We are a small laboratory workshop that builds flying test robots to order for single research groups.
Several groups have asked for an insect-sized robot with two flapping wings, to study take-off and lift on a bench stand.

1. It climbs head up on our stand, guided by two upright wires of 0.1 mm diameter, 2.9 mm apart. It needs no steering or balance of its own.
2. Mean lift of 1.14 mN from both wings together, at no more than 110 wingbeats a second.
3. Flying mass of 60 mg, without the tether.
4. Wingspan no more than 40 mm, and body no longer than 16 mm, so that it fits the camera's field.
5. Each wing can sweep 60° to either side of its middle position.
6. Power and control stay on the bench and reach the robot by a tether too light to hold it back. Our two-channel amplifier gives a steady 260 V and a signal between 0 and 260 V, and each output is limited to 2 mA. The robot may take 30 mW on average.
7. It runs indoors, in still, dry air at room temperature, in short tests. Staff handle it with tweezers.
8. A worn or broken wing can be exchanged without scrapping the rest.
9. We need 20 a year, built one at a time. The wing shape may change from one customer to the next.

The maker is a small precision workshop with milling, turning, resin printing, wire forming, fine laser cutting, bonding under a microscope and soldering. It has outside suppliers for etching, moulding, springs, magnets, motors, ceramics, films and wire.

**Design reasoning**

**1. What the air asks of the drive**

60 mg weighs 0.59 mN, so the lift asked for is 1.9 times the weight, or 0.57 mN a wing. I take the air's peak force on each wing's face as 2.2 mN, acting 10.25 mm from the stroke axis. With the wing pitched 45°, the part that opposes the stroke is 2.2 × cos 45° × 10.25 = 15.9 µN m a wing.

**2. A 35 mm span, not 40**

At the 40 mm limit the same outline has 1.16⁴ = 1.8 times the inertia. Its resonance falls by about a quarter, so it lifts no more and still asks for more torque. I stay at 35 mm.

**3. One piezoelectric bender drives both wings**

- A motor loses on mass: 2 mm in diameter and 5 mm long, at about 7.5 mg/mm³, it weighs 118 mg.
- Two benders would allow steering, which the guide wires make needless, and would double the clamps and links.

The bender has two PZT-5H plates, 0.11 mm thick, on a 0.04 mm core. They taper from 3.9 mm at the root to 0.7 mm, which evens out the strain. The ceramic weighs 40 mg. Stiff plies carry the tip on to 12.1 mm.

A plate has about 7 nF, so its peak current is π × 110 × 7 nF × 260 V = 0.63 mA. The signal lead carries both plates' current, 1.26 mA at nominal capacitance, against the 2 mA limit.

**4. Turning 0.41 mm into 60°**

The bender lifts a U-shaped yoke. On each side a 1.1 mm coupler turns a 0.4625 mm crank that carries the wing arm. At 70 mN on the yoke, each crank gets 35 × 0.4625 = 16.2 µN m, in midstroke, against the 15.9 needed there. That is too close to rest on an estimated air force, so both that force and the bender's force in motion have to be measured before release.

The crank's hinge stands 0.05 mm above the stroke axis. Both half strokes then take 0.41 mm; level with it, they would take 0.43 and 0.38. A tip link with two hinges across the body takes up the arc of the bender's tip.

I estimate the bender's free travel at 0.27 to 0.34 mm each way. Large strokes therefore depend on running at resonance.

**5. Films for pivots**

Pins lose: 0.015 mm of play on this crank is already 1.9° of wing. Every pivot is bare polyimide film between stiff faces.

The stroke film is 17.5 µm thick, 2.0 mm wide and bare for 0.38 mm. Its strain at 60° is 0.0175 × 1.047 / (2 × 0.38) = 2.4%, against yield at about 3%. A 0.25 mm gap would give 3.7%. A 0.6 mm gap would buckle at about 61 mN, under the estimated 71 mN load; at 0.38 mm it holds 153 mN. The crank's film turns up to 70°, so its gap is 0.40 mm, with 2.7% strain.

**6. Wings that the air pitches**

A second actuator for pitch would cost mass. A 10 µm film, 2.2 mm wide, gives about 2.8 µN m/rad. The air's 2.2 mN, 1.0 mm behind the pitch axis, turns it about 45°.

The edges of the hinge's leaves meet at 50° and stop it. The gap is the hinge's thickness times tan 25°: 0.355 × 0.466 = 0.166 mm, with 2.6% film strain. Leaves of 0.06 mm would leave 0.07 mm, with 6% strain, and our laser's kerf is 0.15 mm.

**7. A wing that is stiff at its root and light at its tip**

Spar and two veins are one 0.08 mm cut on top of a 2 µm polyester skin. At the start of the spar the moment is 2.2 mN × 7.6 mm, which would put 71 MPa in the 0.22 mm wide spar alone. A 0.16 mm doubler brings that to 8 MPa and tapers out at 8.7 mm.

**8. Holding a root only 0.9 mm long**

Two seats hold the ends of the bender's base, 0.74 mm apart between centres. At an estimated peak of 0.14 N on the tip, with the wings' inertia included, the front seat takes 0.14 × 12.52 / 0.74 = 2.4 N. It sits in notches, straddles both sides by 1.16 mm and is tied to them by eight epoxy fillets.

The sides are 0.2 mm thick. Solid plates would be simpler, but the truss windows save about 4.5 mg on the pair. Three ribs space the sides, and so the stroke axes.

**9. One sheet material**

Carbon prepreg would be lighter and stiffer, but our laser doesn't take it. Phenolic laminate cuts cleanly and insulates, so silver epoxy brings the signal through the base and along the core to both inner electrodes. I size every section for 8 GPa and 100 MPa.

**10. Guide wires and tether**

Hook plates at head and tail carry 0.3 mm eyes, 2.9 mm apart. A centred wire clears the yoke by 0.23 mm, and one that touches its eye by 0.13 mm. Three 25 µm enamelled wires feed the robot and are glued to the left side near the tail.

**Making**

- Plain pieces: laser-cut flat, inner openings first. A new wing shape needs new cutting files, but no tools.
- Transmission, tip link and wing hinges: both face sheets are slotted, pressed on dowels with the film between, and only then cut out. The film stays unbroken through every pivot.
- Square corners that must seat have reliefs; fitted slots have 0.015 mm of play a side, for epoxy to wick in.
- Bought: poled ceramic cut to outline, film slit to width, wire, epoxies and solder. The solder melts at 138 °C, below the ceramic's Curie point.

**Assembly and service**

1. Join the sides with the ribs and glue the tenons. Fit and fillet the front seat, then add the tail's hook plate.
2. Fold the transmission round its two 0.3 mm webs, lock the yoke's corners and glue on the arms. Slide it in from the head.
3. Stack the bender with its silver tracks wet, and cure it at 80 °C under a flat weight.
4. Slide it in from the tail until its ears meet the front seat, then add the rear seat.
5. Fit the tip link and the head's hook plate. The link's eye has 0.05 mm of adjustment up and down; hold both arms level while the glue sets.
6. Solder two leads to the outer electrodes. The signal lead goes to the silver epoxy on the base. Tack all three to the left side.
7. Fix the wings last, with hot-melt cement. Warmed, it releases a worn hinge with its wing.

**Check against the brief**

1. Guide wires: the fit is met, with 0.3 mm eyes at 2.9 mm; the climb is to be tested.
2. Lift of 1.14 mN at up to 110 Hz: to be tested. I estimate 0.95 to 1.6 mN, depending on the ceramic's real strain, with resonance at 95 to 110 Hz. The low end falls short, so that strain has to be measured on a finished bender, and the ceramic or wings resized if it is too small.
3. Mass of 60 mg: missed. The estimate is 68 mg: bender 43, frame 14, transmission and hinges 7, wings 2, glue and solder 2. The target lift is still 1.7 times that weight. Taking the 8 mg from the ceramic would cost a fifth of it, and the drive has little force to spare. Question to the buyer, to be answered before release: may the robot weigh 68 mg, plus whatever the sweep in point 5 and the thicker, wider pitch hinges add?
4. Span and body: met, 35.0 mm of 40 and 14.3 mm of 16.
5. Sweep of 60°: the linkage allows it, with an estimated 0.04 mm at the closest place. Under power I expect only 40 to 50°, so it is missed until a test shows more. Unless a test shows 60°, the wings' spars must be weighted before release, to lower the resonance by up to a third (40° against 60°), and the sweep and lift tested again. The same force then keeps up the same wing speed over a wider sweep, for a little more mass. How heavy the weights must be, and where on the spar they sit, has to be worked out from the measured sweep; the model's spars are still unweighted.
6. Supply: voltage met, as the plates run on the amplifier's own 260 V. The current is 1.26 mA at the plates' nominal capacitance, which rises at full voltage, so the 2 mA limit is to be tested. Mechanical power is about ½ × 0.07 N × 0.28 m/s = 10 mW; the total against 30 mW is to be tested. The tether's three wires weigh 1.3 mg per 100 mm; their stiffness is to be tested.
7. Indoor use with tweezers: to be tested. A finger's force breaks it.
8. Wing exchange: each wing is made to come off with its hinge; the warm release is to be tested.
9. Twenty a year, with changing wings: no tools are needed; the build time, and so the rate, is to be tested.

Weak spots still open:

- The pitch film is estimated to pass yield at its ends, so it is a wearing part. Thicker leaves, for a longer gap, and a wider film to keep its stiffness must be worked out before release.
- Fatigue life of all films is unproven; sample hinges must first be run until they fail.
- The transmission's films are glued in and can't be changed.
- Only the drive voltage limits the stroke, so on each robot the voltage must be raised in small steps, and never past 60°.
- The outer electrodes are bare, so the amplifier's 2 mA limit must work. The stand also gets a clear cover, 150 mm square inside, with a notch at its foot for the tether. That leaves (150 − 35) / 2 = 57.5 mm beside each wing tip, well clear of the wings' air. As the cover opens, a two-pole changeover switch parts the bias and signal leads from the amplifier and joins them to ground, through 100 kΩ and 10 kΩ. The plates then empty within a few milliseconds. Cover and switch belong to the stand, so the model of the robot doesn't show them.

design.py (build123d, millimetres) builds the pieces and their assembly, and ends with product, the parts list, where each made piece names the folder of its shop programs. Its other words: bodies: what moves as one, the first standing still; joins: how the copies of a body hold; joints: a tree, each at 0 in the pose drawn; stops: copies that meet at the end of a range; loops: pins that close a linkage; cables: drawn only; order: each copy with the way it comes from, and how far; show: about six seconds of the product at work; yearly: how many are made in a year; spec: the ratings, loads, sizes and flows of such a product; drives: what moves each axis; tools: tool points with their payload; balances: it walks, flies, swims or balances.

FILE: design.py
"""Flapping-wing micro robot: one piezoelectric bender, a flexure transmission and two passively pitching wings.

It lies on its back: x along the span, y from tail to head, z up. The actuator leaves its seat at y = 0.
Transmission, tip link and wing hinges are each one flat laminate: an unbroken film between two face sheets,
pressed together on dowels. Every pivot and fold is a slot in those sheets and their adhesive, where the film is bare.
"""
from math import asin, cos, degrees, pi, radians, sin, sqrt, tan

from build123d import *


# Sheet stock. Every section is sized for this laminate: 8 GPa and 100 MPa, alike in all directions of the sheet.
LAMINATE = "phenolic laminate"
POLYESTER = "PET"
FRAME_T = 0.16
SIDE_T = 0.2
FACE_T = 0.06  # each face of a link
FILM_T = 0.0175  # polyimide in the transmission; thinner film yields or buckles under the laminate wings
PITCH_FILM_T = 0.01  # polyimide in the wing hinges; 0.0075 is too soft a spring in a gap as wide as the kerf
LINK_FILM_T = 0.025  # polyimide in the tip link, which turns only 5 degrees
ADHESIVE_T = 0.0125  # acrylic sheet under each face, and nowhere else
BONDED_T = FILM_T + 2 * ADHESIVE_T
STRIP_T = BONDED_T + 2 * FACE_T
VEIN_T = 0.08
DOUBLER_T = FRAME_T
MEMBRANE_T = 0.002
PLAY = 0.015  # on each side of whatever enters a slot; epoxy wicks in once the pieces are home
LEAD_IN = 0.06  # on the end of a tenon
CORNER_R = 0.09  # inside corners, a little over half the kerf
RELIEF_OFF = 0.06  # from the walls of a square corner to the middle of its relief

# Actuator
FLAP_HZ = 110  # at most; bender, frame, films and wings resonate just under it
BIAS_VOLTS = 260  # 2.4 V a micron across a plate
TIP_FORCE, BLOCKED_FORCE = 0.07, 0.115  # newtons: on the yoke at the rated lift, and of the bender alone at full voltage
ACTUATOR_Z = 2.42
ACTUATOR_L = 13.0
BASE_W, TIP_W = 3.9, 0.7
LAP_Y, TAPER_END_Y, TIP_END_Y = 8.6, 9.2, 12.1
CERAMIC_END_Y = 10.2  # it runs on under the lap ply
CLAMP_L = ACTUATOR_L - TIP_END_Y  # the base, with a seat at each end
ROOT_L = 0.32  # ceramic inside the base
CLAMP_W = 4.0  # the plies overhang the electrodes' edges
CERAMIC_T = 0.11
CORE_T, BOND_T = 0.04, 0.005
PLY_T = 0.06
INNER_ELECTRODE = CORE_T / 2 + BOND_T  # from the middle plane
ELECTRODE = INNER_ELECTRODE + CERAMIC_T
STACK_T = 2 * (ELECTRODE + PLY_T)
VIA, VIA_D = (0.5, -0.62), 0.2  # takes the signal down through the base
TRACK_W = 0.6

# Transmission
STROKE = 60
STROKE_X, STROKE_Z = 1.55, 2.05
WEB_T, WEB_H = 0.3, 0.25
CRANK = WEB_T + STRIP_T  # made up of sheet thicknesses alone; turns 0.4 mm either way into 60 degrees, 2,600 rad/m
CRANK_RISE = 0.05  # of its hinge over the stroke axis: evens the half strokes, and puts dead centre at 79 degrees
CRANK_H = 0.55
COUPLER_L = 1.1
UPSTAND_H = 0.45
STRIP_Y, STRIP_W = 11.7, 2.0
STROKE_GAP, CRANK_GAP = 0.38, 0.4  # long enough for the film to bend, and too short for it to buckle
KNEE_GAP = 0.17
FOLD_R, FOLD_SETBACK = 0.07, 0.1  # a locked fold: the film's radius, and from its corner to the faces
YOKE_X = STROKE_X - CRANK
CRANK_Z = STROKE_Z + CRANK_RISE
KNEE_Z = CRANK_Z - COUPLER_L
YOKE_Z = KNEE_Z - UPSTAND_H
FLOOR_FACE_L = 2 * (YOKE_X - FOLD_SETBACK)
UPSTAND_FACE_L = UPSTAND_H - FOLD_SETBACK - KNEE_GAP / 2
COUPLER_FACE_L = COUPLER_L - (KNEE_GAP + CRANK_GAP) / 2
INNER_FACE_L = CRANK_H - FOLD_SETBACK - CRANK_RISE - CRANK_GAP / 2
OUTER_FACE_L = CRANK_H - FOLD_SETBACK - STROKE_GAP / 2
ARM_T = SIDE_T  # lifts the wing hinge clear of the crank
ARM_Z = STROKE_Z + CRANK_H + (BONDED_T + ARM_T) / 2
ARM_SHOULDER, ARM_L = 0.3, 1.75  # outboard of the stroke axis

# Tip link
LINK_Y = STRIP_Y  # it pushes in the middle, so the films are loaded evenly across their width
LINK_T = LINK_FILM_T + 2 * (ADHESIVE_T + FACE_T)
LINK_GAP = KNEE_GAP
LINK_BASE_Z = YOKE_Z + STRIP_T / 2
FOOT_W, FOOT_H = 1.4, 0.3
LINK_W, LINK_L = 1.1, 0.75  # LINK_L lies between its two hinges
EYE_W, EYE_H, EYE_LAP = LINK_W, 0.98, 0.3
EYE_TRIM = 0.05  # up and down on the tip, to set the arms level
LINK_LOW_Z = LINK_BASE_Z + FOOT_H + LINK_GAP / 2  # the two hinges
LINK_HIGH_Z = LINK_LOW_Z + LINK_L
EYE_Z = LINK_HIGH_Z + LINK_GAP / 2

# Airframe
SIDE_X = STROKE_X + STRIP_T / 2 + PLAY + SIDE_T / 2
TAIL_Y, HEAD_Y = 2 * FRAME_T - CLAMP_L, 12.8  # the shoulders for the hook plates
SIDE_LOW_Z, SIDE_TOP_Z, CHIN_Z = 0.25, 2.18, 1.0
LEDGE_Z = STROKE_Z - STROKE_GAP / 2  # the top edge under the crank and under each seat
RAMP_L = 0.3
TRUSS_Y, POST_W, BRACE_W = 0.4, 0.48, 0.15
TAIL_CHORD, HEAD_CHORD = 0.5, 0.18
TENON_H, TENON_PROUD = 0.5, 0.24
TENON_Z = LEDGE_Z - TENON_H / 2
RIB_PITCH, HEAD_RIB_Y = 3.2, 10.5
RIB_YS = [HEAD_RIB_Y - k * RIB_PITCH for k in (2, 1, 0)]
RIB_Z, RIB_H, RIB_TENON_H = 1.2, 1.0, 0.6
RIB_BAR, RIB_POST, RIB_PROUD = 0.18, 0.22, LEAD_IN
HOOK_TOP_W, HOOK_TOP_Z = 4.3, 2.2
HOOK_X, HOOK_R, HOOK_BAR, HOOK_SWEEP = 2.2, 0.5, 0.25, 110
GUIDE_X, GUIDE_Z, GUIDE_EYE_D = 1.45, 0.35, 0.3  # the stand's two 0.1 mm wires pass between sides and yoke
ARCH_Z = 1.25
SEAT_W, SEAT_LOW_Z, SEAT_TOP_Z = 4.45, 0.7, 2.85
SEAT_GAP_W, SEAT_GAP_H = 2.8, 0.95  # between its legs

# Wing hinge; its origin and the wing's lie on the pitch axis, at the inner end of the wing's root
PITCH = 50
LEAF_T = FRAME_T  # thick, so that the stop leaves the film a long gap
HINGE_T = PITCH_FILM_T + 2 * (ADHESIVE_T + LEAF_T)
PITCH_GAP = HINGE_T * tan(radians(PITCH / 2))  # the leaves' edges meet at the pitch limit
WING_X, PITCH_Y, PITCH_Z = 2.3, 11.0, ARM_Z + (ARM_T + HINGE_T) / 2
HINGE_W, HINGE_OUT = 2.2, 1.15  # it runs in over the crank, to bear the wing's flapping moment
HINGE_IN = HINGE_OUT - HINGE_W
HINGE_LAP = 0.3  # from the axis to each edge of the film
ARM_LEAF_L = 0.42
FORK_W, FORK_L, FORK_FLARE = 1.0, 0.65, 0.3
NOTCH_W, NOTCH_L = 0.25, 0.25

# Wing
DOUBLER_Z = PITCH_Z - (HINGE_T + DOUBLER_T) / 2
WING_Z = DOUBLER_Z - (DOUBLER_T + VEIN_T) / 2
LEADING_Y = 0.65
SPAR_W, SPAR_TIP_W, VEIN_W = 0.22, 0.12, 0.12
SPAR_KNEE = (1.7, LEADING_Y)
SPAR_CROOK = (1.9, LEADING_Y - SPAR_W)
SPAR_BOW_X = 8.7
DOUBLER_END_W = 0.08  # it tapers out where the spar starts to bow, past the outer vein
SPAR_CROWN = (14.2, 0.3)
WING_TIP = (15.2, -0.1)
TIP_BACK = (WING_TIP[0], WING_TIP[1] - SPAR_TIP_W)
ROOT_PAD = (0.85, -HINGE_LAP)
ROOT_THROAT = (1.1, -0.55)
ROOT_TOE, ROOT_HEEL = (0, -0.8), (1.0, -1.4)
ROOT_OUTLINE = (SPAR_KNEE, ROOT_THROAT, (ROOT_PAD[0], ROOT_THROAT[1]), ROOT_PAD, (0, ROOT_PAD[1]), ROOT_TOE, ROOT_HEEL, SPAR_CROOK)
ROOT_HOLE = (FORK_W / 2, NOTCH_L - NOTCH_W / 2 - FORK_L)
INNER_VEIN = ((1.25, -0.65), (5.15, -4.65))
OUTER_VEIN = ((7.7, 0.52), (11.0, -3.15))
PRESSURE_CENTRE = (9.5, -1.0)
MEMBRANE_ROOT = (1.05, -0.8)
TRAILING_EDGE = ((5.0, -4.75), (8.0, -4.3), (11.05, -3.2), (13.7, -1.6), TIP_BACK)

# Glue, solder and tether
BEAD_L, BEAD_W, BEAD_H = 1.15, 0.55, 0.15
ARM_BEAD_Y = 12.05
TACK_W = 0.45
SILVER_Y, SILVER_W, SILVER_H = -0.52, 0.4, 0.3
FILLET_L, FILLET_LEG = FOOT_W, 0.24
COLLAR_L, COLLAR_H, COLLAR_EDGE = 0.22, 0.7, 0.02
DAB_W, DAB_H = POST_W, 0.08
DOT_D, DOT_H = 0.55, 0.16
DOT_X, DOT_Y = -0.25, 1.6
OUTSIDE_X = SIDE_X + SIDE_T / 2
TACK_Y, TACK_Z = 1.3, SIDE_TOP_Z - TACK_W / 2
WIRE_D = 0.025

BOTH = (1, -1)


# Airframe

def mortise(thickness, height):
    """Round-ended slot: its walls locate a tenon's faces, and its ends the tenon's corners."""
    radius = thickness / 2 + PLAY
    with BuildSketch() as slot:
        SlotCenterToCenter(height + PLAY - 2 * sqrt(radius ** 2 - (thickness / 2) ** 2), 2 * radius, rotation=90)
    return slot.sketch


def socket(width, height):
    """Square opening with a relief in each corner."""
    with BuildSketch() as opening:
        Rectangle(width, height)
        with GridLocations(width - 2 * RELIEF_OFF, height - 2 * RELIEF_OFF, 2, 2):
            Circle(CORNER_R)
    return opening.sketch


def tongue(length, height):
    """A bar whose ends stand out as tenons, each with a lead-in."""
    with BuildSketch() as bar:
        Rectangle(length, height)
        chamfer(bar.vertices(), LEAD_IN)
    return bar.sketch


def arch():
    """Opening in the back of the end plates, which leaves a hook at each end."""
    spring = 2 * HOOK_R - HOOK_BAR
    with BuildSketch() as opening:
        with BuildLine():
            ThreePointArc((-HOOK_X, spring), (0, ARCH_Z), (HOOK_X, spring))
            Line((HOOK_X, spring), (-HOOK_X, spring))
        make_face()
        with Locations((0, HOOK_R)):
            SlotCenterToCenter(2 * HOOK_X, 2 * (HOOK_R - HOOK_BAR))
        Rectangle(2 * GUIDE_X, 2 * HOOK_R)
    return opening.sketch


def between_chords(y):
    """The lower and the upper edge of a side's windows; the chords thin out toward the head, as the moment does."""
    chord = TAIL_CHORD + (HEAD_CHORD - TAIL_CHORD) * y / HEAD_RIB_Y
    chin = (CHIN_Z - SIDE_LOW_Z) * max(y - RIB_YS[1], 0) / (HEAD_Y - RIB_YS[1])
    return Vector(y, SIDE_LOW_Z + chin + chord), Vector(y, SIDE_TOP_Z - chord)


def truss_windows():
    """Three bays, with a post at each rib and two braces in a V."""
    bays = list(zip([TRUSS_Y, *[y + POST_W / 2 for y in RIB_YS]], [y - POST_W / 2 for y in RIB_YS]))
    with BuildSketch() as windows:
        for start, end in bays:
            (rear_low, rear_high), (front_low, front_high) = between_chords(start), between_chords(end)
            Polygon(rear_low, front_low, front_high, rear_high, align=None)
            foot = (rear_low + front_low) / 2
            for corner in (rear_high, front_high):
                SlotCenterPoint((foot + corner) / 2, corner, BRACE_W, mode=Mode.SUBTRACT)
        fillet(windows.vertices(), CORNER_R)
    return windows.sketch


def make_side():
    """Side member: a braced truss with a mortise for each rib, a notch for the front seat and a tenon at each end."""
    rear, front = -CLAMP_L - TENON_PROUD, HEAD_Y + FRAME_T + TENON_PROUD
    tenons, windows, slot = tongue(front - rear, TENON_H), truss_windows(), mortise(FRAME_T, RIB_TENON_H)
    notch = mortise(FRAME_T, 2 * (SIDE_TOP_Z - LEDGE_Z))
    under_tenon = LEDGE_Z - TENON_H - RELIEF_OFF
    with BuildPart() as side:
        with BuildSketch():
            Polygon((TAIL_Y, SIDE_LOW_Z), (RIB_YS[1], SIDE_LOW_Z), (HEAD_Y, CHIN_Z), (HEAD_Y, LEDGE_Z),
                    (STRIP_Y - STRIP_W / 2, LEDGE_Z), (STRIP_Y - STRIP_W / 2 - RAMP_L, SIDE_TOP_Z),
                    (TAIL_Y, SIDE_TOP_Z), align=None)
            with Locations(((rear + front) / 2, TENON_Z)):
                add(tenons)
            add(windows, mode=Mode.SUBTRACT)
            with Locations(*[(y, RIB_Z) for y in RIB_YS]):
                add(slot, mode=Mode.SUBTRACT)
            with Locations((-FRAME_T / 2, SIDE_TOP_Z)):
                add(notch, mode=Mode.SUBTRACT)
            with Locations((TAIL_Y - RELIEF_OFF, under_tenon), (HEAD_Y + RELIEF_OFF, under_tenon),
                           (TAIL_Y - RELIEF_OFF, LEDGE_Z + RELIEF_OFF)):
                Circle(CORNER_R, mode=Mode.SUBTRACT)
        extrude(amount=SIDE_T)
    return side.part


def make_rib():
    """Cross brace with a window; its shoulders space the sides, and so the stroke axes."""
    width = 2 * SIDE_X - SIDE_T
    tenons = tongue(2 * (OUTSIDE_X + RIB_PROUD), RIB_TENON_H)
    with BuildPart() as rib:
        with BuildSketch():
            Rectangle(width, RIB_H)
            add(tenons)
            RectangleRounded(width - 2 * RIB_POST, RIB_H - 2 * RIB_BAR, 2 * CORNER_R, mode=Mode.SUBTRACT)
            with GridLocations(width + 2 * RELIEF_OFF, RIB_TENON_H + 2 * RELIEF_OFF, 2, 2):
                Circle(CORNER_R, mode=Mode.SUBTRACT)
        extrude(amount=FRAME_T)
    return rib.part


def make_hook_plate():
    """End plate at head and tail; each of its two hooks ends in an eye that rides on a guide wire.

    At the head each mortise takes a side's tenon and the end of the ground tab beside it.
    """
    both_tenons = SIDE_T + PLAY + STRIP_T
    opening, slot = arch(), mortise(both_tenons, TENON_H)
    with BuildPart() as plate:
        with BuildSketch() as plan:
            with BuildLine():
                sole = Line((0, 0), (HOOK_X, 0))
                heel = JernArc(sole @ 1, sole % 1, HOOK_R, HOOK_SWEEP)
                Polyline(heel @ 1, (HOOK_TOP_W / 2, HOOK_TOP_Z), (0, HOOK_TOP_Z), (0, 0))
            make_face()
            mirror(about=Plane.YZ)
            add(opening, mode=Mode.SUBTRACT)
            with Locations((-GUIDE_X, GUIDE_Z), (GUIDE_X, GUIDE_Z)):
                Circle(GUIDE_Z)
                Circle(GUIDE_EYE_D / 2, mode=Mode.SUBTRACT)
            fillet([plan.vertices().sort_by_distance((s * (GUIDE_X + GUIDE_Z), HOOK_BAR))[0] for s in BOTH], CORNER_R)
            with Locations(*[(s * (OUTSIDE_X - both_tenons / 2), TENON_Z) for s in BOTH]):
                add(slot, mode=Mode.SUBTRACT)
        extrude(amount=FRAME_T)
    return plate.part


def make_seat():
    """Cross member that straddles both sides; one holds each end of the actuator's base in its wide slot."""
    wide, straddle = socket(CLAMP_W + 2 * PLAY, STACK_T + 2 * PLAY), mortise(SIDE_T, 2 * (LEDGE_Z - SEAT_LOW_Z))
    with BuildPart() as seat:
        with BuildSketch():
            with Locations((0, SEAT_LOW_Z)):
                Rectangle(SEAT_W, SEAT_TOP_Z - SEAT_LOW_Z, align=(Align.CENTER, Align.MIN))
                RectangleRounded(SEAT_GAP_W, 2 * SEAT_GAP_H, 2 * CORNER_R, mode=Mode.SUBTRACT)
                with GridLocations(2 * SIDE_X, 0, 2, 1):
                    add(straddle, mode=Mode.SUBTRACT)
                    RegularPolygon(SIDE_T / 2 + PLAY + LEAD_IN, 4, mode=Mode.SUBTRACT)
            with Locations((0, ACTUATOR_Z)):
                add(wide, mode=Mode.SUBTRACT)
        extrude(amount=FRAME_T)
    return seat.part


# Actuator

def mirrored(*half):
    """The corners of a whole outline from those of its right half."""
    return [*half, *[(-x, y) for x, y in reversed(half)]]


def panel(width, length, thickness):
    """A plain rectangle of sheet that starts at y = 0."""
    with BuildPart() as sheet:
        with BuildSketch():
            Rectangle(width, length, align=(Align.CENTER, Align.MIN))
        extrude(amount=thickness)
    return sheet.part


def make_core():
    """Middle layer, from the tail to the tip."""
    with BuildPart() as core:
        with BuildSketch():
            Polygon(*mirrored((BASE_W / 2, -CLAMP_L), (BASE_W / 2, 0),
                              (TIP_W / 2, TAPER_END_Y), (TIP_W / 2, TIP_END_Y)), align=None)
            with Locations(VIA):
                Circle(VIA_D / 2, mode=Mode.SUBTRACT)
        extrude(amount=CORE_T)
    return core.part


def make_ceramic_plate():
    """The bending part of a poled PZT plate; the taper evens out its strain."""
    with BuildPart() as plate:
        with BuildSketch():
            Polygon(*mirrored((BASE_W / 2, 0), (TIP_W / 2, TAPER_END_Y), (TIP_W / 2, CERAMIC_END_Y)), align=None)
        extrude(amount=CERAMIC_T)
    return plate.part


def make_ceramic_root():
    """The fixed part of the same plate, inside the base."""
    return panel(BASE_W, ROOT_L, CERAMIC_T)


def make_base_spacer():
    """Butts against the ceramic's rear end and seals its electrodes' edges"""
    with BuildPart() as spacer:
        with BuildSketch():
            with Locations((0, -CLAMP_L)):
                Rectangle(CLAMP_W, CLAMP_L - ROOT_L, align=(Align.CENTER, Align.MIN))
            with Locations(VIA):
                Circle(VIA_D / 2, mode=Mode.SUBTRACT)
        extrude(amount=CERAMIC_T)
    return spacer.part


def make_base_ply():
    """Covers root and spacer and insulates the outer electrode; its ears lie between the seats and stop the actuator."""
    ear_l = CLAMP_L - 2 * FRAME_T
    with BuildPart() as ply:
        with BuildSketch():
            with Locations((0, -CLAMP_L / 2)):
                Rectangle(CLAMP_W, CLAMP_L)
                Rectangle(SEAT_W, ear_l)
                with GridLocations(CLAMP_W + 2 * RELIEF_OFF, ear_l + 2 * RELIEF_OFF, 2, 2):
                    Circle(CORNER_R, mode=Mode.SUBTRACT)
            with Locations(VIA):
                Circle(VIA_D / 2, mode=Mode.SUBTRACT)
        extrude(amount=PLY_T)
    return ply.part


def make_butt_ply():
    """Inner ply of the tip; it butts against the ceramic and is as thick."""
    return panel(TIP_W, TIP_END_Y - CERAMIC_END_Y, CERAMIC_T)


def make_lap_ply():
    """Outer ply of the tip; it lies flat on the ceramic's end and on the butt ply."""
    return panel(TIP_W, TIP_END_Y - LAP_Y, PLY_T)


# Transmission: the faces that the slots leave of its two sheets

def make_yoke_face():
    """Floor of the yoke, on which the tip link stands."""
    return panel(STRIP_W, FLOOR_FACE_L, FACE_T)


def make_upstand_face():
    """Leg of the yoke, from its floor to the knee."""
    return panel(STRIP_W, UPSTAND_FACE_L, FACE_T)


def make_coupler_face():
    """Coupler, from the knee to the crank."""
    return panel(STRIP_W, COUPLER_FACE_L, FACE_T)


def make_inner_crank_face():
    """Inner leg of a crank, over the coupler."""
    return panel(STRIP_W, INNER_FACE_L, FACE_T)


def make_crank_face():
    """Outer leg of a crank, over the ground tab."""
    return panel(STRIP_W, OUTER_FACE_L, FACE_T)


def make_ground_face():
    """Ground tab, bonded inside a side: its ear rests on the head rib, its shoulder meets it, and its end enters the hook plate."""
    shoulder, ear_z = HEAD_RIB_Y + FRAME_T / 2 - STRIP_Y, RIB_Z + RIB_H / 2 - (LEDGE_Z - TENON_H)
    rear, front = shoulder - FRAME_T - TENON_PROUD, HEAD_Y + FRAME_T + TENON_PROUD - STRIP_Y
    with BuildPart() as tab:
        with BuildSketch() as plan:
            Polygon((shoulder, 0), (front, 0), (front, TENON_H), (rear, TENON_H), (rear, ear_z), (shoulder, ear_z), align=None)
            ends = plan.vertices().group_by(Axis.X)
            chamfer(ends[0] + ends[-1], LEAD_IN)
            with Locations((shoulder - RELIEF_OFF, ear_z - RELIEF_OFF)):
                Circle(CORNER_R, mode=Mode.SUBTRACT)
        extrude(amount=FACE_T)
    return tab.part


def make_crank_web():
    """Bar round which the strip is folded into a crank; its thickness sets the ratio."""
    return panel(STRIP_W, WEB_H, WEB_T)


def make_arm_face():
    """Wing arm, flush with the front of the crank's top; turned over for the left side."""
    back, front = PITCH_Y + PITCH_GAP / 2 - STRIP_Y, STRIP_W / 2
    with BuildPart() as arm:
        with BuildSketch():
            Polygon((-CRANK, back), (ARM_L, back), (ARM_L, PITCH_Y + ARM_LEAF_L - STRIP_Y),
                    (ARM_SHOULDER, front), (-CRANK, front), align=None)
        extrude(amount=ARM_T)
    return arm.part


# Hinge films. Each is one plain, unbroken strip, drawn as a length for each link that carries it,
# together with the adhesive that lies on it under the faces

def film_length(width, thickness, *spans):
    """Flat film along y about its middle plane; the spans are bonded and bare in turn."""
    with BuildPart() as film:
        with BuildSketch(Plane.YZ):
            Rectangle(sum(spans), thickness, align=(Align.MIN, Align.CENTER))
            for k in range(0, len(spans), 2):
                with Locations((sum(spans[:k]), 0)):
                    Rectangle(spans[k], thickness + 2 * ADHESIVE_T, align=(Align.MIN, Align.CENTER))
        extrude(amount=width / 2, both=True)
    return film.part


def folded_film(span, *legs):
    """A U of the transmission's film; each leg is its height and the length of its faces."""
    with BuildPart() as film:
        with BuildLine(Plane.XZ):
            FilletPolyline((span / 2, legs[0][0]), (span / 2, 0), (-span / 2, 0), (-span / 2, legs[1][0]), radius=FOLD_R)
        with BuildSketch(Plane.XY.offset(legs[0][0])), Locations((span / 2, 0)):
            Rectangle(FILM_T, STRIP_W)
        sweep()
        with BuildSketch(Plane.XZ):
            Rectangle(span - 2 * FOLD_SETBACK, BONDED_T)
            for s, (_, bonded) in zip(BOTH, legs):
                with Locations((s * span / 2, FOLD_SETBACK)):
                    Rectangle(BONDED_T, bonded, align=(Align.CENTER, Align.MIN))
        extrude(amount=STRIP_W / 2, both=True)
    return film.part


def make_ground_film():
    """End of the transmission's film, inside a ground tab."""
    return film_length(STRIP_W, FILM_T, TENON_H)


def make_stroke_flexure():
    """The same film across the wing's main pivot and over the crank."""
    return folded_film(CRANK, (CRANK_H + STROKE_GAP / 2, OUTER_FACE_L), (FOLD_SETBACK + INNER_FACE_L, INNER_FACE_L))


def make_crank_flexure():
    """The same film across the crank's hinge and through the coupler."""
    return film_length(STRIP_W, FILM_T, COUPLER_FACE_L, CRANK_GAP)


def make_yoke_film():
    """The middle of the same film: both knees and the yoke."""
    leg = (UPSTAND_H + KNEE_GAP / 2, UPSTAND_FACE_L)
    return folded_film(2 * YOKE_X, leg, leg)


def make_link_film():
    """The tip link's film through its foot, lower hinge and middle."""
    return film_length(LINK_W, LINK_FILM_T, FOOT_H, LINK_GAP, LINK_L - LINK_GAP)


def make_eye_film():
    """The same film in the eye and across the upper hinge."""
    return film_length(LINK_W, LINK_FILM_T, EYE_LAP, LINK_GAP)


def make_hinge_film():
    """Film of a pitch hinge."""
    lap = HINGE_LAP - PITCH_GAP / 2
    return film_length(HINGE_W, PITCH_FILM_T, lap, PITCH_GAP, lap)


# Tip link: two hinges across the body take up the arc of the actuator's tip

def make_link_eye():
    """Face with the slot that takes the actuator's tip."""
    slot = socket(TIP_W + 2 * PLAY, STACK_T + 2 * EYE_TRIM)
    with BuildPart() as eye:
        with BuildSketch():
            Rectangle(EYE_W, EYE_H, align=(Align.CENTER, Align.MIN))
            with Locations((0, ACTUATOR_Z - EYE_Z)):
                add(slot, mode=Mode.SUBTRACT)
        extrude(amount=FACE_T)
    return eye.part


def make_link_face():
    """Face between the two hinges."""
    return panel(LINK_W, LINK_L - LINK_GAP, FACE_T)


def make_link_foot():
    """Face that stands on the yoke's floor."""
    return panel(FOOT_W, FOOT_H, FACE_T)


# Wing hinge and wing

def make_arm_leaf():
    """Leaf on top of the wing arm, flush with its rear edge; that edge is the pitch stop."""
    return panel(HINGE_W, ARM_LEAF_L - PITCH_GAP / 2, LEAF_T)


def make_wing_leaf():
    """Leaf whose fork lies on the wing's root."""
    with BuildPart() as leaf:
        with BuildSketch() as plan:
            Polygon((0, -FORK_L), (FORK_W, -FORK_L), (HINGE_OUT, -HINGE_LAP), (HINGE_OUT, -PITCH_GAP / 2),
                    (HINGE_IN, -PITCH_GAP / 2), (HINGE_IN, -HINGE_LAP), (-FORK_FLARE, -HINGE_LAP), align=None)
            fillet(inside_corners(plan.face()), CORNER_R)
            with Locations((FORK_W / 2, -FORK_L)):
                SlotOverall(2 * NOTCH_L, NOTCH_W, rotation=90, mode=Mode.SUBTRACT)
        extrude(amount=LEAF_T)
    return leaf.part


def spar_bow(inset, tip_inset):
    """The two arcs in which the leading edge, or a line just behind it, runs out to the wing's tip."""
    with BuildLine(mode=Mode.PRIVATE) as bow:
        first = TangentArc((SPAR_BOW_X, LEADING_Y - inset), (SPAR_CROWN[0], SPAR_CROWN[1] - tip_inset), tangent=(1, 0))
        TangentArc(first @ 1, (WING_TIP[0], WING_TIP[1] - tip_inset), tangent=first % 1)
    return bow.edges()


def inside_corners(face):
    """The corners of a face's outline that point into it."""
    edges = face.outer_wire().order_edges()
    turns = [(a @ 1, (a % 1).cross(b % 0).dot(face.normal_at())) for a, b in zip(edges, [*edges[1:], edges[0]])]
    return [face.vertices().sort_by_distance(corner)[0] for corner, turn in turns if turn < -0.1]


def make_wing_frame():
    """Cranked root, leading spar and two slanting veins; the hole lines up with the fork of the hinge."""
    front, back = spar_bow(0, 0), spar_bow(SPAR_W, SPAR_TIP_W)
    with BuildPart() as frame:
        with BuildSketch() as plan:
            with BuildLine():
                Polyline((SPAR_BOW_X, LEADING_Y), *ROOT_OUTLINE, (SPAR_BOW_X, LEADING_Y - SPAR_W))
                add([*front, *back])
                Line(WING_TIP, TIP_BACK)
            make_face()
            for root, end in (INNER_VEIN, OUTER_VEIN):  # in one with the spar, since this laminate has no grain
                SlotCenterPoint((Vector(root) + Vector(end)) / 2, end, VEIN_W)
            fillet(inside_corners(plan.face()), CORNER_R)
            with Locations(ROOT_HOLE):
                Circle(CORNER_R, mode=Mode.SUBTRACT)
        extrude(amount=VEIN_T)
    return frame.part


def make_root_doubler():
    """Second ply on the root and the straight part of the spar; it takes the flapping moment and the outer vein's twist."""
    with BuildPart() as doubler:
        with BuildSketch() as plan:
            Polygon((SPAR_BOW_X, LEADING_Y), *ROOT_OUTLINE, (SPAR_BOW_X, LEADING_Y - DOUBLER_END_W), align=None)
            fillet(inside_corners(plan.face()), CORNER_R)
            with Locations(ROOT_HOLE):
                Circle(CORNER_R, mode=Mode.SUBTRACT)
        extrude(amount=DOUBLER_T)
    return doubler.part


def make_membrane():
    """Polyester skin under spar and veins."""
    front = spar_bow(0, 0)
    with BuildPart() as membrane:
        with BuildSketch():
            with BuildLine():
                Polyline((SPAR_BOW_X, LEADING_Y), SPAR_KNEE, ROOT_THROAT, MEMBRANE_ROOT, TRAILING_EDGE[0])
                ThreePointArc(*TRAILING_EDGE[:3])
                ThreePointArc(*TRAILING_EDGE[2:])
                Line(TIP_BACK, WING_TIP)
                add(front)
            make_face()
        extrude(amount=MEMBRANE_T)
    return membrane.part


# Glue and solder, as they stand when set

def bead(width, height=BEAD_H, wire_way=0):
    """A drawn-out drop, with the room that leads take under it."""
    with BuildPart() as drop:
        with BuildSketch():
            SlotOverall(BEAD_L, width)
        extrude(amount=height)
        fillet(drop.edges().group_by(Axis.Z)[-1], 0.9 * min(height, width / 2))
        if wire_way:
            Cylinder(wire_way, 2 * BEAD_L, rotation=(0, 90, 0), mode=Mode.SUBTRACT)
    return drop.part


def make_epoxy_bead():
    """Drop of epoxy on top of a crank."""
    return bead(BEAD_W)


def make_silver_bead():
    """Conductive epoxy from the signal lead down the via, and as a track on each face of the core to an inner electrode.

    The tracks are laid wet as the actuator is stacked.
    """
    drop = bead(SILVER_W, SILVER_H)
    with BuildPart() as silver:
        with Locations((0, SILVER_Y, STACK_T / 2)):
            add(drop)
        with BuildSketch(Plane.XY.offset(-CORE_T / 2)), Locations((0, VIA[1])):
            Circle(VIA_D / 2)
        extrude(amount=(CORE_T + STACK_T) / 2)
        with Locations(*[(0, 0, f * (CORE_T + BOND_T) / 2) for f in BOTH]):
            Box(TRACK_W, VIA_D - VIA[1], BOND_T, align=(Align.CENTER, Align.MAX, Align.CENTER))
    return silver.part


def make_lead_tack():
    """Strain relief: it holds all three leads to the left side member."""
    return bead(TACK_W, wire_way=2 * WIRE_D)


def make_tenon_dab():
    """Epoxy over the end of a rib's tenon."""
    drop = bead(DAB_W, DAB_H)
    with BuildPart() as dab:
        add(drop)
        Box(RIB_TENON_H, FRAME_T, 2 * RIB_PROUD, mode=Mode.SUBTRACT)
    return dab.part


def make_tip_collar():
    """Epoxy round the actuator's tip: it fills the link's eye and stands as a meniscus on each face of it."""
    with BuildPart() as collar:
        with BuildSketch(Plane.XY.offset(LINK_T / 2)):
            RectangleRounded(EYE_W, COLLAR_H, BEAD_H)
        with BuildSketch(Plane.XY.offset(LINK_T / 2 + COLLAR_L)):
            RectangleRounded(TIP_W + 2 * COLLAR_EDGE, STACK_T + 2 * COLLAR_EDGE, COLLAR_EDGE)
        loft()
        Box(TIP_W + 2 * PLAY, STACK_T + 2 * EYE_TRIM, LINK_T)
        mirror(about=Plane.XY)
        Box(TIP_W, STACK_T, LINK_T + 2 * COLLAR_L, mode=Mode.SUBTRACT)
    return collar.part


def make_fold_fillet():
    """Locks a square corner of the yoke, the tip link's foot, or the front seat on a side."""
    with BuildPart() as fillet_of_glue:
        with BuildSketch(Plane.XZ):
            Polygon((0, 0), (FILLET_LEG, 0), (0, FILLET_LEG), align=None)
        extrude(amount=FILLET_L / 2, both=True)
    return fillet_of_glue.part


def make_solder_dot():
    """Joins a lead to an outer electrode."""
    with BuildPart() as dot:
        with BuildSketch(Plane.XZ):
            with BuildLine():
                Polyline((0, DOT_H), (0, 0), (DOT_D / 2, 0))
                TangentArc((0, DOT_H), (DOT_D / 2, 0), tangent=(1, 0))
            make_face()
        revolve(axis=Axis.Z)
    return dot.part


# Places. Copies count right before left, upper before lower, and inner before outer.

def lying(x, y, z, thickness=0, side=1):
    """A sheet with its middle plane at height z; for the left side it is turned over."""
    return Pos(side * x, y, z) * Rot(0, 90 - 90 * side, 0) * Pos(0, 0, -thickness / 2)


def lengthwise(x, y, z, thickness=0):
    """An upright sheet along the body, with its middle plane at x."""
    return Pos(x - thickness / 2, y, z) * Plane.YZ.location


def crosswise(y, z, thickness=0):
    """An upright sheet across the body, with its middle plane at y."""
    return Pos(0, y + thickness / 2, z) * Plane.XZ.location


def stacked(y, above, thickness):
    """A layer of the actuator on each side of its middle plane."""
    return [lying(0, y, ACTUATOR_Z + f * (above + thickness / 2), thickness, f) for f in BOTH]


def leg_faces(x, z):
    """Both faces of an upright link of the transmission, right and left."""
    return [lengthwise(s * (x - f * (STRIP_T - FACE_T) / 2), STRIP_Y, z, FACE_T) for s in BOTH for f in BOTH]


def link_faces(z):
    """Both faces of a part of the tip link."""
    return [crosswise(LINK_Y + f * (LINK_T - FACE_T) / 2, z, FACE_T) for f in BOTH]


def leaves(x, y):
    """Both leaves on one side of the pitch axis, right and left."""
    return [lying(x, y, PITCH_Z + f * (HINGE_T - LEAF_T) / 2, LEAF_T, s) for s in BOTH for f in BOTH]


def wing_layers(z, thickness):
    """A layer of the right and of the left wing."""
    return [lying(WING_X, PITCH_Y, z, thickness, s) for s in BOTH]


def seat_corners():
    """The four upright corners where the front seat crosses each side"""
    corners = ((1, -1), (1, 1), (-1, 1), (-1, -1))
    return [Pos(s * SIDE_X + x * SIDE_T / 2, (y - 1) * FRAME_T / 2, SIDE_TOP_Z - FILLET_L / 2) * Rot(0, 0, 90 * k) * Rot(90, 0, 0)
            for s in BOTH for k, (x, y) in enumerate(corners)]


def copies(piece, places):
    return [place * piece for place in places]

HINGE_X = WING_X + HINGE_OUT - HINGE_W / 2

if __name__ == "__main__":
    assembly = Compound(children=[
        *copies(make_side(), [lengthwise(s * SIDE_X, 0, 0, SIDE_T) for s in BOTH]),  # Side
        *copies(make_rib(), [crosswise(y, RIB_Z, FRAME_T) for y in RIB_YS]),  # Rib
        *copies(make_seat(), [crosswise(y, 0, FRAME_T) for y in (-FRAME_T / 2, FRAME_T / 2 - CLAMP_L)]),  # Seat
        *copies(make_hook_plate(), [crosswise(y, 0, FRAME_T) for y in (TAIL_Y - FRAME_T / 2, HEAD_Y + FRAME_T / 2)]),  # Hook plate
        lying(0, 0, ACTUATOR_Z, CORE_T) * make_core(),  # Core-1
        *copies(make_ceramic_plate(), stacked(0, INNER_ELECTRODE, CERAMIC_T)),  # Ceramic plate
        *copies(make_ceramic_root(), stacked(-ROOT_L, INNER_ELECTRODE, CERAMIC_T)),  # Ceramic root
        *copies(make_base_spacer(), stacked(0, INNER_ELECTRODE, CERAMIC_T)),  # Base spacer
        *copies(make_base_ply(), stacked(0, ELECTRODE, PLY_T)),  # Base ply
        *copies(make_butt_ply(), stacked(CERAMIC_END_Y, INNER_ELECTRODE, CERAMIC_T)),  # Butt ply
        *copies(make_lap_ply(), stacked(LAP_Y, ELECTRODE, PLY_T)),  # Lap ply
        Pos(0, STRIP_Y, YOKE_Z) * make_yoke_film(),  # Yoke film-1
        *copies(make_crank_flexure(), [lengthwise(s * YOKE_X, STRIP_Y, KNEE_Z + KNEE_GAP / 2) for s in BOTH]),  # Crank flexure
        *copies(make_stroke_flexure(), [Pos(s * (STROKE_X - CRANK / 2), STRIP_Y, STROKE_Z + CRANK_H) * Rot(180, 0, 90 - 90 * s)
                                        for s in BOTH]),  # Stroke flexure
        *copies(make_ground_film(), [lengthwise(s * STROKE_X, STRIP_Y, LEDGE_Z - TENON_H) for s in BOTH]),  # Ground film
        *copies(make_yoke_face(), [lying(FLOOR_FACE_L / 2, STRIP_Y, YOKE_Z + f * (STRIP_T - FACE_T) / 2, FACE_T) * Rot(0, 0, 90)
                                   for f in BOTH]),  # Yoke face
        *copies(make_upstand_face(), leg_faces(YOKE_X, YOKE_Z + FOLD_SETBACK)),  # Upstand face
        *copies(make_coupler_face(), leg_faces(YOKE_X, KNEE_Z + KNEE_GAP / 2)),  # Coupler face
        *copies(make_inner_crank_face(), leg_faces(YOKE_X, CRANK_Z + CRANK_GAP / 2)),  # Inner crank face
        *copies(make_crank_face(), leg_faces(STROKE_X, STROKE_Z + STROKE_GAP / 2)),  # Crank face
        *copies(make_ground_face(), leg_faces(STROKE_X, LEDGE_Z - TENON_H)),  # Ground face
        *copies(make_crank_web(), [lengthwise(s * (STROKE_X - CRANK / 2), STRIP_Y, STROKE_Z + CRANK_H - BONDED_T / 2 - WEB_H, WEB_T)
                                   for s in BOTH]),  # Crank web
        *copies(make_arm_face(), [lying(STROKE_X, STRIP_Y, ARM_Z, ARM_T, s) for s in BOTH]),  # Arm face
        crosswise(LINK_Y, LINK_BASE_Z) * make_link_film(),  # Link film-1
        crosswise(LINK_Y, EYE_Z + EYE_LAP) * Rot(0, 0, 180) * make_eye_film(),  # Eye film-1
        *copies(make_link_foot(), link_faces(LINK_BASE_Z)),  # Link foot
        *copies(make_link_face(), link_faces(LINK_LOW_Z + LINK_GAP / 2)),  # Link face
        *copies(make_link_eye(), link_faces(EYE_Z)),  # Link eye
        *copies(make_hinge_film(), [lying(HINGE_X, PITCH_Y - HINGE_LAP, PITCH_Z, side=s) for s in BOTH]),  # Hinge film
        *copies(make_arm_leaf(), leaves(HINGE_X, PITCH_Y + PITCH_GAP / 2)),  # Arm leaf
        *copies(make_wing_leaf(), leaves(WING_X, PITCH_Y)),  # Wing leaf
        *copies(make_root_doubler(), wing_layers(DOUBLER_Z, DOUBLER_T)),  # Root doubler
        *copies(make_wing_frame(), wing_layers(WING_Z, VEIN_T)),  # Wing frame
        *copies(make_membrane(), wing_layers(WING_Z - (VEIN_T + MEMBRANE_T) / 2, MEMBRANE_T)),  # Membrane
        *copies(make_fold_fillet(), [Pos(s * (YOKE_X - STRIP_T / 2), STRIP_Y, LINK_BASE_Z) * Rot(0, 0, 90 + 90 * s)
                                     for s in BOTH]),  # Fold fillet
        *copies(make_fold_fillet(), [Pos(0, LINK_Y + f * LINK_T / 2, LINK_BASE_Z) * Rot(0, 0, 90 * f) for f in BOTH]),  # Fold fillet
        *copies(make_fold_fillet(), seat_corners()),  # Fold fillet
        *copies(make_epoxy_bead(), [Pos(s * STROKE_X, ARM_BEAD_Y, ARM_Z + ARM_T / 2) * Rot(0, 0, 90) for s in BOTH]),  # Epoxy bead
        *copies(make_tenon_dab(), [Pos(s * OUTSIDE_X, y, RIB_Z) * Rot(0, 90 * s, 0) for s in BOTH for y in RIB_YS]),  # Tenon dab
        crosswise(LINK_Y, ACTUATOR_Z) * make_tip_collar(),  # Tip collar-1
        *copies(make_solder_dot(), [Pos(DOT_X, DOT_Y, ACTUATOR_Z + f * ELECTRODE) * Rot(90 - 90 * f, 0, 0)
                                    for f in BOTH]),  # Solder dot
        Pos(VIA[0], 0, ACTUATOR_Z) * make_silver_bead(),  # Silver bead-1
        Pos(-OUTSIDE_X, TACK_Y, TACK_Z) * Rot(0, -90, 90) * make_lead_tack(),  # Lead tack-1
    ])


# How it moves and goes together

RIGHT, FRONT, UP = [1, 0, 0], [0, 1, 0], [0, 0, 1]
LEFT, REAR, DOWN = [-1, 0, 0], [0, -1, 0], [0, 0, -1]
HANDS = (("right", 1, 1), ("left", 2, -1))  # name, copy number, sign of x
RIBS = [f"Rib-{n + 1}" for n in range(len(RIB_YS))]


def pair(piece, k=1):
    """The k-th two copies of a piece."""
    return [f"{piece}-{2 * k - 1}", f"{piece}-{2 * k}"]


def dabs(k):
    """The glue on the ribs' tenons in the k-th side."""
    return [f"Tenon dab-{(k - 1) * len(RIBS) + n + 1}" for n in range(len(RIBS))]


def seat_fillets(k):
    """The glue that holds the front seat to the k-th side, against the actuator that levers it out of its notch."""
    return [*pair("Fold fillet", 2 * k + 1), *pair("Fold fillet", 2 * k + 2)]


def cut_from(material, finish, *names):
    return {n: {"folder": n.lower().replace(" ", "_"), "material": material, "finish": finish} for n in names}


def polyimide(thickness, width, grams):
    """Stock film, slit to width and snipped to length."""
    return {"bought": f"polyimide film {thickness * 1000:g} micron, slit {width:g} mm wide", "material": "polyimide",
            "finish": "#a87c24 plastic", "flexible": True, "grams": grams}


def glued(copy, *others):
    return [[copy, other, "glue"] for other in others]


def put(way, *names, travel=4):
    """One step for each copy, all from the same side."""
    return [{"put": [name], "from": way, "travel": travel} for name in names]


def together(way, *names):
    """The lengths of one film or one ceramic."""
    return {"put": list(names), "from": way, "travel": 4}


def poured(*names):
    return {"put": list(names), "in_place": "poured"}


def group(name, first, *steps):
    return {"group": name, "steps": [{"put": [first]}, *steps]}


def sheet(name, way, first, *others):
    """The faces that hang together in one slotted sheet until the laminate is cut out."""
    return group(name, first, *put(way, *others))


def flexure(name, on, moves, at, axis, limits, film, **more):
    return {"name": name, "type": "hinge", "on": on, "moves": moves, "at": at, "axis": axis,
            "range": limits, "flexes": film, **more}


def crank_shift(stroke):
    """How far a crank's hinge has moved outward and upward at this stroke angle."""
    at_rest = Vector(-CRANK, CRANK_RISE)
    return at_rest.rotate(Axis.Z, stroke) - at_rest


def coupler_lean(stroke):
    """How far a coupler leans outward at this stroke angle, in radians."""
    return asin(crank_shift(stroke).X / COUPLER_L)


def bend_for(stroke):
    """The actuator's angle about its root that swings both wings to this stroke angle."""
    rise = crank_shift(stroke).Y + COUPLER_L * (1 - cos(coupler_lean(stroke)))
    return round(degrees(asin(rise / LINK_Y)), 2)


def side_bodies(hand, k, s):
    return {f"{hand} coupler": [*pair("Coupler face", k), f"Crank flexure-{k}"],
            f"{hand} arm": [f"Arm face-{k}", f"Stroke flexure-{k}", *pair("Inner crank face", k), *pair("Crank face", k),
                            f"Crank web-{k}", f"Epoxy bead-{k}", *pair("Arm leaf", k)],
            f"{hand} wing": [f"Wing frame-{k}", f"Root doubler-{k}", f"Membrane-{k}", *pair("Wing leaf", k), f"Hinge film-{k}"]}


def side_joints(hand, k, s):
    return [flexure(f"{hand} stroke", "frame", f"{hand} arm", [s * STROKE_X, STRIP_Y, STROKE_Z], [0, -s, 0],
                    [-STROKE, STROKE], f"Stroke flexure-{k}"),
            flexure(f"{hand} crank", f"{hand} arm", f"{hand} coupler", [s * YOKE_X, STRIP_Y, CRANK_Z], [0, s, 0],
                    [round(end + degrees(coupler_lean(end))) for end in (-STROKE - 1, STROKE + 1)], f"Crank flexure-{k}"),
            flexure(f"{hand} pitch", f"{hand} arm", f"{hand} wing", [s * HINGE_X, PITCH_Y, PITCH_Z], RIGHT,
                    [-PITCH, PITCH], f"Hinge film-{k}", holds_by="load", lifted=True)]


def side_joins(hand, k, s):
    inner_leg, outer_leg = pair("Inner crank face", k), pair("Crank face", k)
    return [*glued(f"Side-{k}", *RIBS, *dabs(k), *pair("Seat"), *pair("Hook plate"), f"Ground face-{2 * k}"),
            *glued(f"Side-{k}", *seat_fillets(k)), *glued("Seat-1", *seat_fillets(k)),
            *glued("Yoke film-1", *pair("Upstand face", k)),
            *glued(f"Crank flexure-{k}", *pair("Coupler face", k)),
            *glued(f"Stroke flexure-{k}", *inner_leg, *outer_leg, f"Crank web-{k}", f"Arm face-{k}"),
            *glued(f"Ground film-{k}", *pair("Ground face", k)),
            *glued(f"Fold fillet-{k}", "Yoke face-1", f"Upstand face-{2 * k - 1}"),
            *glued(f"Crank web-{k}", inner_leg[1], outer_leg[0]),
            *glued(f"Arm face-{k}", f"Epoxy bead-{k}"),
            *glued(f"Arm face-{k}", f"Arm leaf-{2 * k}"),  # a hot-melt cement: warmed, it lets a worn hinge and its wing lift off
            *glued(f"Hinge film-{k}", *pair("Arm leaf", k), *pair("Wing leaf", k)),
            *glued(*pair("Arm leaf", k)), *glued(*pair("Wing leaf", k)),  # beyond the film's edges, where their adhesive meets
            *glued(f"Root doubler-{k}", f"Wing leaf-{2 * k}"),
            *glued(f"Wing frame-{k}", f"Membrane-{k}", f"Root doubler-{k}")]


def stack_joins(k):
    """The bonds on one face of the actuator: epoxy, cured under a flat weight at 80 C."""
    return [*glued("Core-1", f"Ceramic plate-{k}", f"Ceramic root-{k}", f"Base spacer-{k}", f"Butt ply-{k}"),
            *glued(f"Lap ply-{k}", f"Ceramic plate-{k}", f"Butt ply-{k}"),
            *glued(f"Base ply-{k}", f"Ceramic root-{k}", f"Base spacer-{k}", *pair("Seat")),
            [f"Solder dot-{k}", f"Ceramic plate-{k}", "solder"]]


def stack_steps(k, way):
    return [together(way, f"Ceramic root-{k}", f"Ceramic plate-{k}"),
            *put(way, f"Base spacer-{k}", f"Butt ply-{k}", f"Lap ply-{k}", f"Base ply-{k}")]


def strip_sheet(n):
    """The faces in the transmission's upper (0) or lower (1) sheet; over a crank's top the sheets change sides."""
    sides = {"Upstand face": n, "Coupler face": n, "Inner crank face": n, "Crank face": 1 - n, "Ground face": 1 - n}
    return [pair("Yoke face")[n], *[pair(face, k)[side] for face, side in sides.items() for k in (1, 2)]]


def laminate(name, way, lower, film, upper, *after):
    """Sheet, film and sheet, laid up on dowels."""
    return {"group": name, "steps": [sheet(f"{name} lower sheet", way, *lower), {"put": [f"@{name} lower sheet"]},
                                     together(way, *film),
                                     sheet(f"{name} upper sheet", way, *upper), *put(way, f"@{name} upper sheet"), *after]}


def wing_steps(hand, k, s):
    upper, lower = zip(pair("Arm leaf", k), pair("Wing leaf", k))
    return [group(f"{hand} wing", f"Membrane-{k}", *put(UP, f"Wing frame-{k}", f"Root doubler-{k}"),
                  laminate(f"{hand} hinge", UP, lower, [f"Hinge film-{k}"], upper), *put(UP, f"@{hand} hinge")),
            *put(UP, f"@{hand} wing")]


def lead(*stretches):
    """An enamelled copper wire through points on one body after another."""
    return {"d": WIRE_D, "finish": "copper", "through": [[body, list(p)] for body, *points in stretches for p in points]}


def wingbeats(beats=3, steps=8, seconds=2.0, amplitude=55):
    moves = []
    for k in range(1, beats * steps + 1):
        phase = 2 * pi * k / steps
        pitch = round(PITCH * cos(phase)) if k < beats * steps else 0
        moves.append({"move": {"bend": bend_for(amplitude * sin(phase)), "right pitch": pitch, "left pitch": pitch},
                      "seconds": seconds / steps, "steady": True})
    return moves


def tether(k):
    """Under the tack and over the seats' corner, where the leads lie side by side: k is -1, 0 or 1."""
    under_tack = [(-OUTSIDE_X - 0.7 * WIRE_D, TACK_Y + along * BEAD_L / 4, TACK_Z) for along in (2.5, 2, 1, 0, -1, -2, -2.5)]
    return [(x, y, z + k * 1.1 * WIRE_D) for x, y, z in (*under_tack, *OVER_SEAT)]


OVER_SEAT = [(-2.02, 0.4, 2.15), (-2.12, 0.25, 2.7), (-1.85, -0.1, 3.0), (-1.4, -0.55, 3.0), (-0.7, -1.2, 2.85)]
OFF_TAIL = [(0.5, -2.8, 2.2), (1.8, -3.2, 1.7), (3.3, -3.7, 1.2)]
EPOXY = {"material": "epoxy resin", "finish": "#8f8c78 plastic"}
PZT_PLATE = {"bought": f"piezo actuator plate PZT-5H {CERAMIC_T} mm, poled, nickel electrodes, {BIAS_VOLTS} V",
             "material": "ceramic", "finish": "#dcdcd4 paint"}

product = {
    "name": "Flapping-wing micro robot",
    "yearly": 20,  # a laboratory builds one in about a week
    "pieces": {
        **cut_from(LAMINATE, "#1e1f24 plastic", "Side", "Rib", "Seat", "Hook plate", "Core", "Base spacer", "Base ply",
                   "Yoke face", "Upstand face", "Coupler face", "Inner crank face", "Crank face", "Ground face", "Crank web",
                   "Arm face", "Link foot", "Link face", "Link eye", "Arm leaf", "Wing leaf"),
        **cut_from(LAMINATE, "#45473f plastic", "Wing frame", "Root doubler"),
        **cut_from(LAMINATE, "#bfa97c plastic", "Butt ply", "Lap ply"),
        **cut_from(POLYESTER, "clear", "Membrane"),
        "Yoke film": polyimide(FILM_T, STRIP_W, 0.0003),
        "Crank flexure": polyimide(FILM_T, STRIP_W, 0.0001),
        "Stroke flexure": polyimide(FILM_T, STRIP_W, 0.00011),
        "Ground film": polyimide(FILM_T, STRIP_W, 0.000055),
        "Link film": polyimide(LINK_FILM_T, LINK_W, 0.00007),
        "Eye film": polyimide(LINK_FILM_T, LINK_W, 0.00003),
        "Hinge film": polyimide(PITCH_FILM_T, HINGE_W, 0.000045),
        # Both are laid with their poling pointing the same way, from the bias side to the ground side.
        "Ceramic plate": {**PZT_PLATE, "grams": 0.0188},
        "Ceramic root": {**PZT_PLATE, "grams": 0.0011},
        "Fold fillet": {**EPOXY, "bought": "epoxy resin, 0.04 microlitre", "grams": 0.00005},
        "Epoxy bead": {**EPOXY, "bought": "epoxy resin, 0.07 microlitre", "grams": 0.00009},
        "Tenon dab": {**EPOXY, "bought": "epoxy resin, 0.03 microlitre", "grams": 0.00004},
        "Tip collar": {**EPOXY, "bought": "epoxy resin, 0.12 microlitre", "grams": 0.00015},
        "Lead tack": {**EPOXY, "bought": "epoxy resin, 0.05 microlitre", "finish": "#6a4a48 plastic", "grams": 0.00006},
        "Silver bead": {**EPOXY, "bought": "conductive silver epoxy resin", "finish": "silver", "grams": 0.0003},
        "Solder dot": {"bought": "solder Sn42Bi58", "material": "tin", "finish": "silver", "grams": 0.00018},
    },
    "bodies": {
        "frame": [*pair("Side"), *RIBS, *pair("Seat"), *pair("Hook plate")],
        "actuator": ["Core-1", *pair("Ceramic plate"), *pair("Butt ply"), *pair("Lap ply"), *pair("Link eye"), "Eye film-1",
                     "Tip collar-1", *pair("Solder dot")],
        "tip link": [*pair("Link face"), "Link film-1"],
        "yoke": [*pair("Yoke face"), "Yoke film-1", *pair("Upstand face"), *pair("Upstand face", 2), *pair("Link foot"),
                 *pair("Fold fillet"), *pair("Fold fillet", 2)],
        **{name: members for hand in HANDS for name, members in side_bodies(*hand).items()},
    },
    "joins": [
        *glued("Seat-2", "Hook plate-1"),
        *stack_joins(1), *stack_joins(2),
        *glued("Base ply-1", "Silver bead-1"), *glued("Side-2", "Lead tack-1"),
        *glued("Tip collar-1", *pair("Lap ply"), *pair("Link eye")),
        *glued("Eye film-1", *pair("Link eye")),
        *glued("Link film-1", *pair("Link face"), *pair("Link foot")),
        *glued("Fold fillet-3", "Link foot-1", "Yoke face-1"), *glued("Fold fillet-4", "Link foot-2", "Yoke face-1"),
        *glued("Yoke film-1", *pair("Yoke face")),
        *[join for hand in HANDS for join in side_joins(*hand)],
    ],
    "joints": [
        flexure("bend", "frame", "actuator", [0, 0, ACTUATOR_Z], RIGHT, [bend_for(STROKE), bend_for(-STROKE)], "Core-1", lifted=True),
        flexure("link top", "actuator", "tip link", [0, LINK_Y, LINK_HIGH_Z], RIGHT, [-5, 5], "Eye film-1"),
        flexure("link foot", "tip link", "yoke", [0, LINK_Y, LINK_LOW_Z], RIGHT, [-3, 3], "Link film-1"),
        *[joint for hand in HANDS for joint in side_joints(*hand)],
    ],
    # Each knee closes a four-bar: the film runs on from the yoke into the coupler.
    "loops": [{"between": [f"{hand} coupler", "yoke"], "at": [s * YOKE_X, STRIP_Y + end * STRIP_W / 2, KNEE_Z], "axis": FRONT}
              for hand, k, s in HANDS for end in BOTH],
    "stops": [{"joint": f"{hand} pitch", "at": limit, "between": [wing_leaf, arm_leaf]} for hand, k, s in HANDS
              for limit, wing_leaf, arm_leaf in zip((-PITCH, PITCH), pair("Wing leaf", k), pair("Arm leaf", k))],
    "drives": [{"joint": "bend", "by": ["Ceramic root-1", "Ceramic plate-1"], "brake": False,
                "rated": round(TIP_FORCE * LINK_Y / 1000, 5), "peak": round(BLOCKED_FORCE * LINK_Y / 1000, 5),
                "speed": round(2 * pi * FLAP_HZ * bend_for(-STROKE))}],
    # No payload is rated: this is the lift of 1.14 mN less the weight of 60 mg
    "tools": [{"on": "Rib-1", "at": [0, RIB_YS[0], RIB_Z], "payload_kg": 0.000055}],
    "balances": True,  # it flies
    # Supply: a two-channel bench amplifier, which stands apart; the tether runs on to it.
    #   bias    260 V steady, 0.6 mA peak                 lead 1, soldered to the upper plate
    #   ground  0 V, 0.6 mA peak                          lead 2, soldered to the lower plate
    #   signal  0 to 260 V sine at 110 Hz, 1.2 mA peak    lead 3, by the silver bead and its tracks to both inner electrodes
    # Each plate is a capacitor of 7 nF between its own lead and the signal. The electrodes are bare, so the amplifier
    # must limit each output to 2 mA; its output switch and bleed resistors are the stop.
    # The robot has no board, sensor, encoder or brake.
    "cables": [
        lead(("actuator", (DOT_X, DOT_Y, ACTUATOR_Z + ELECTRODE + DOT_H)),
             ("frame", (-1.0, 2.0, 2.8), (-1.75, 2.3, 2.5), (-1.94, 2.25, 2.1), *tether(0), *OFF_TAIL,
              (5.3, -4.1, 0.6), (6.4, -5.2, 0.3), (6.9, -8.0, 0.15), (9.0, -7.9, 0.1), (12.9, -6.8, 0.03))),
        lead(("actuator", (DOT_X, DOT_Y, ACTUATOR_Z - ELECTRODE - DOT_H)),
             ("frame", (-0.8, 2.1, 1.7), (-1.75, 2.4, 1.45), (-1.97, 2.3, 1.75), *tether(-1),
              *[(x, y, z - WIRE_D) for x, y, z in OFF_TAIL],
              (4.4, -5.8, 0.6), (5.4, -8.5, 0.15), (7.1, -8.5, 0.1), (9.0, -7.9, 0.05), (12.9, -6.9, 0.03))),
        lead(("frame", (VIA[0], SILVER_Y, ACTUATOR_Z + STACK_T / 2 + SILVER_H), (-0.6, -0.45, 2.95), (-2.1, -0.5, 2.72),
              (-2.45, -0.2, 2.55), (-2.25, 1.8, 2.2), (-2.0, 2.25, 2.05), *tether(1), (0.5, -1.65, 2.6),
              (2.0, -1.8, 2.4), (4.1, -1.5, 1.9), (6.6, -0.5, 1.4), (9.8, 1.7, 1.0), (14.8, 5.0, 0.3), (17.2, 6.0, 0.03))),
    ],
    "order": [
        {"put": ["Side-1"]}, *put(LEFT, *RIBS, "Side-2"), poured(*dabs(1), *dabs(2)),
        *put(UP, "Seat-1"), *[poured(name) for k in (1, 2) for name in seat_fillets(k)], *put(REAR, "Hook plate-1"),
        laminate("transmission", FRONT, strip_sheet(1),
                 ["Yoke film-1", *pair("Crank flexure"), *pair("Stroke flexure"), *pair("Ground film")], strip_sheet(0),
                 *put(FRONT, *pair("Crank web")), poured(*pair("Fold fillet")), *put(UP, *pair("Arm face")),
                 poured(*pair("Epoxy bead"))),
        *put(FRONT, "@transmission"),
        group("actuator", "Core-1", *stack_steps(1, UP), *stack_steps(2, DOWN), poured("Silver bead-1")),
        *put(REAR, "@actuator", travel=ACTUATOR_L + 1), *put(REAR, "Seat-2"),
        laminate("tip link", FRONT, ["Link foot-2", "Link face-2", "Link eye-2"], ["Link film-1", "Eye film-1"],
                 ["Link foot-1", "Link face-1", "Link eye-1"]),
        *put(FRONT, "@tip link", "Hook plate-2"),
        poured("Fold fillet-3"), poured("Fold fillet-4", "Tip collar-1"),  # both arms are held level while these and the actuator's base set
        *put(UP, "Solder dot-1"), *put(DOWN, "Solder dot-2"),  # melted on with their leads
        poured("Lead tack-1"),
        *[step for hand in HANDS for step in wing_steps(*hand)],  # last, out of the way of the iron
    ],
    "show": wingbeats(),
    "spec": {"grams": 0.06, "size": [2 * (WING_X + WING_TIP[0]), None, None], "volts": BIAS_VOLTS, "watts": 0.03,
             "work": [{"drive": "bend", "by": "motor", "out": "right stroke", "travel": 2 * STROKE,
                       "newtons": 0.009, "rated": TIP_FORCE * LINK_Y}],
             # On each wing: its mean lift, and the air's peak force on its face at that lift
             "loads": [{"on": f"Wing frame-{k}", "newtons": newtons, "way": way,
                        "at": [s * (WING_X + PRESSURE_CENTRE[0]), PITCH_Y + PRESSURE_CENTRE[1], WING_Z]}
                       for hand, k, s in HANDS for newtons, way in ((0.00057, FRONT), (0.0022, UP))]},
}
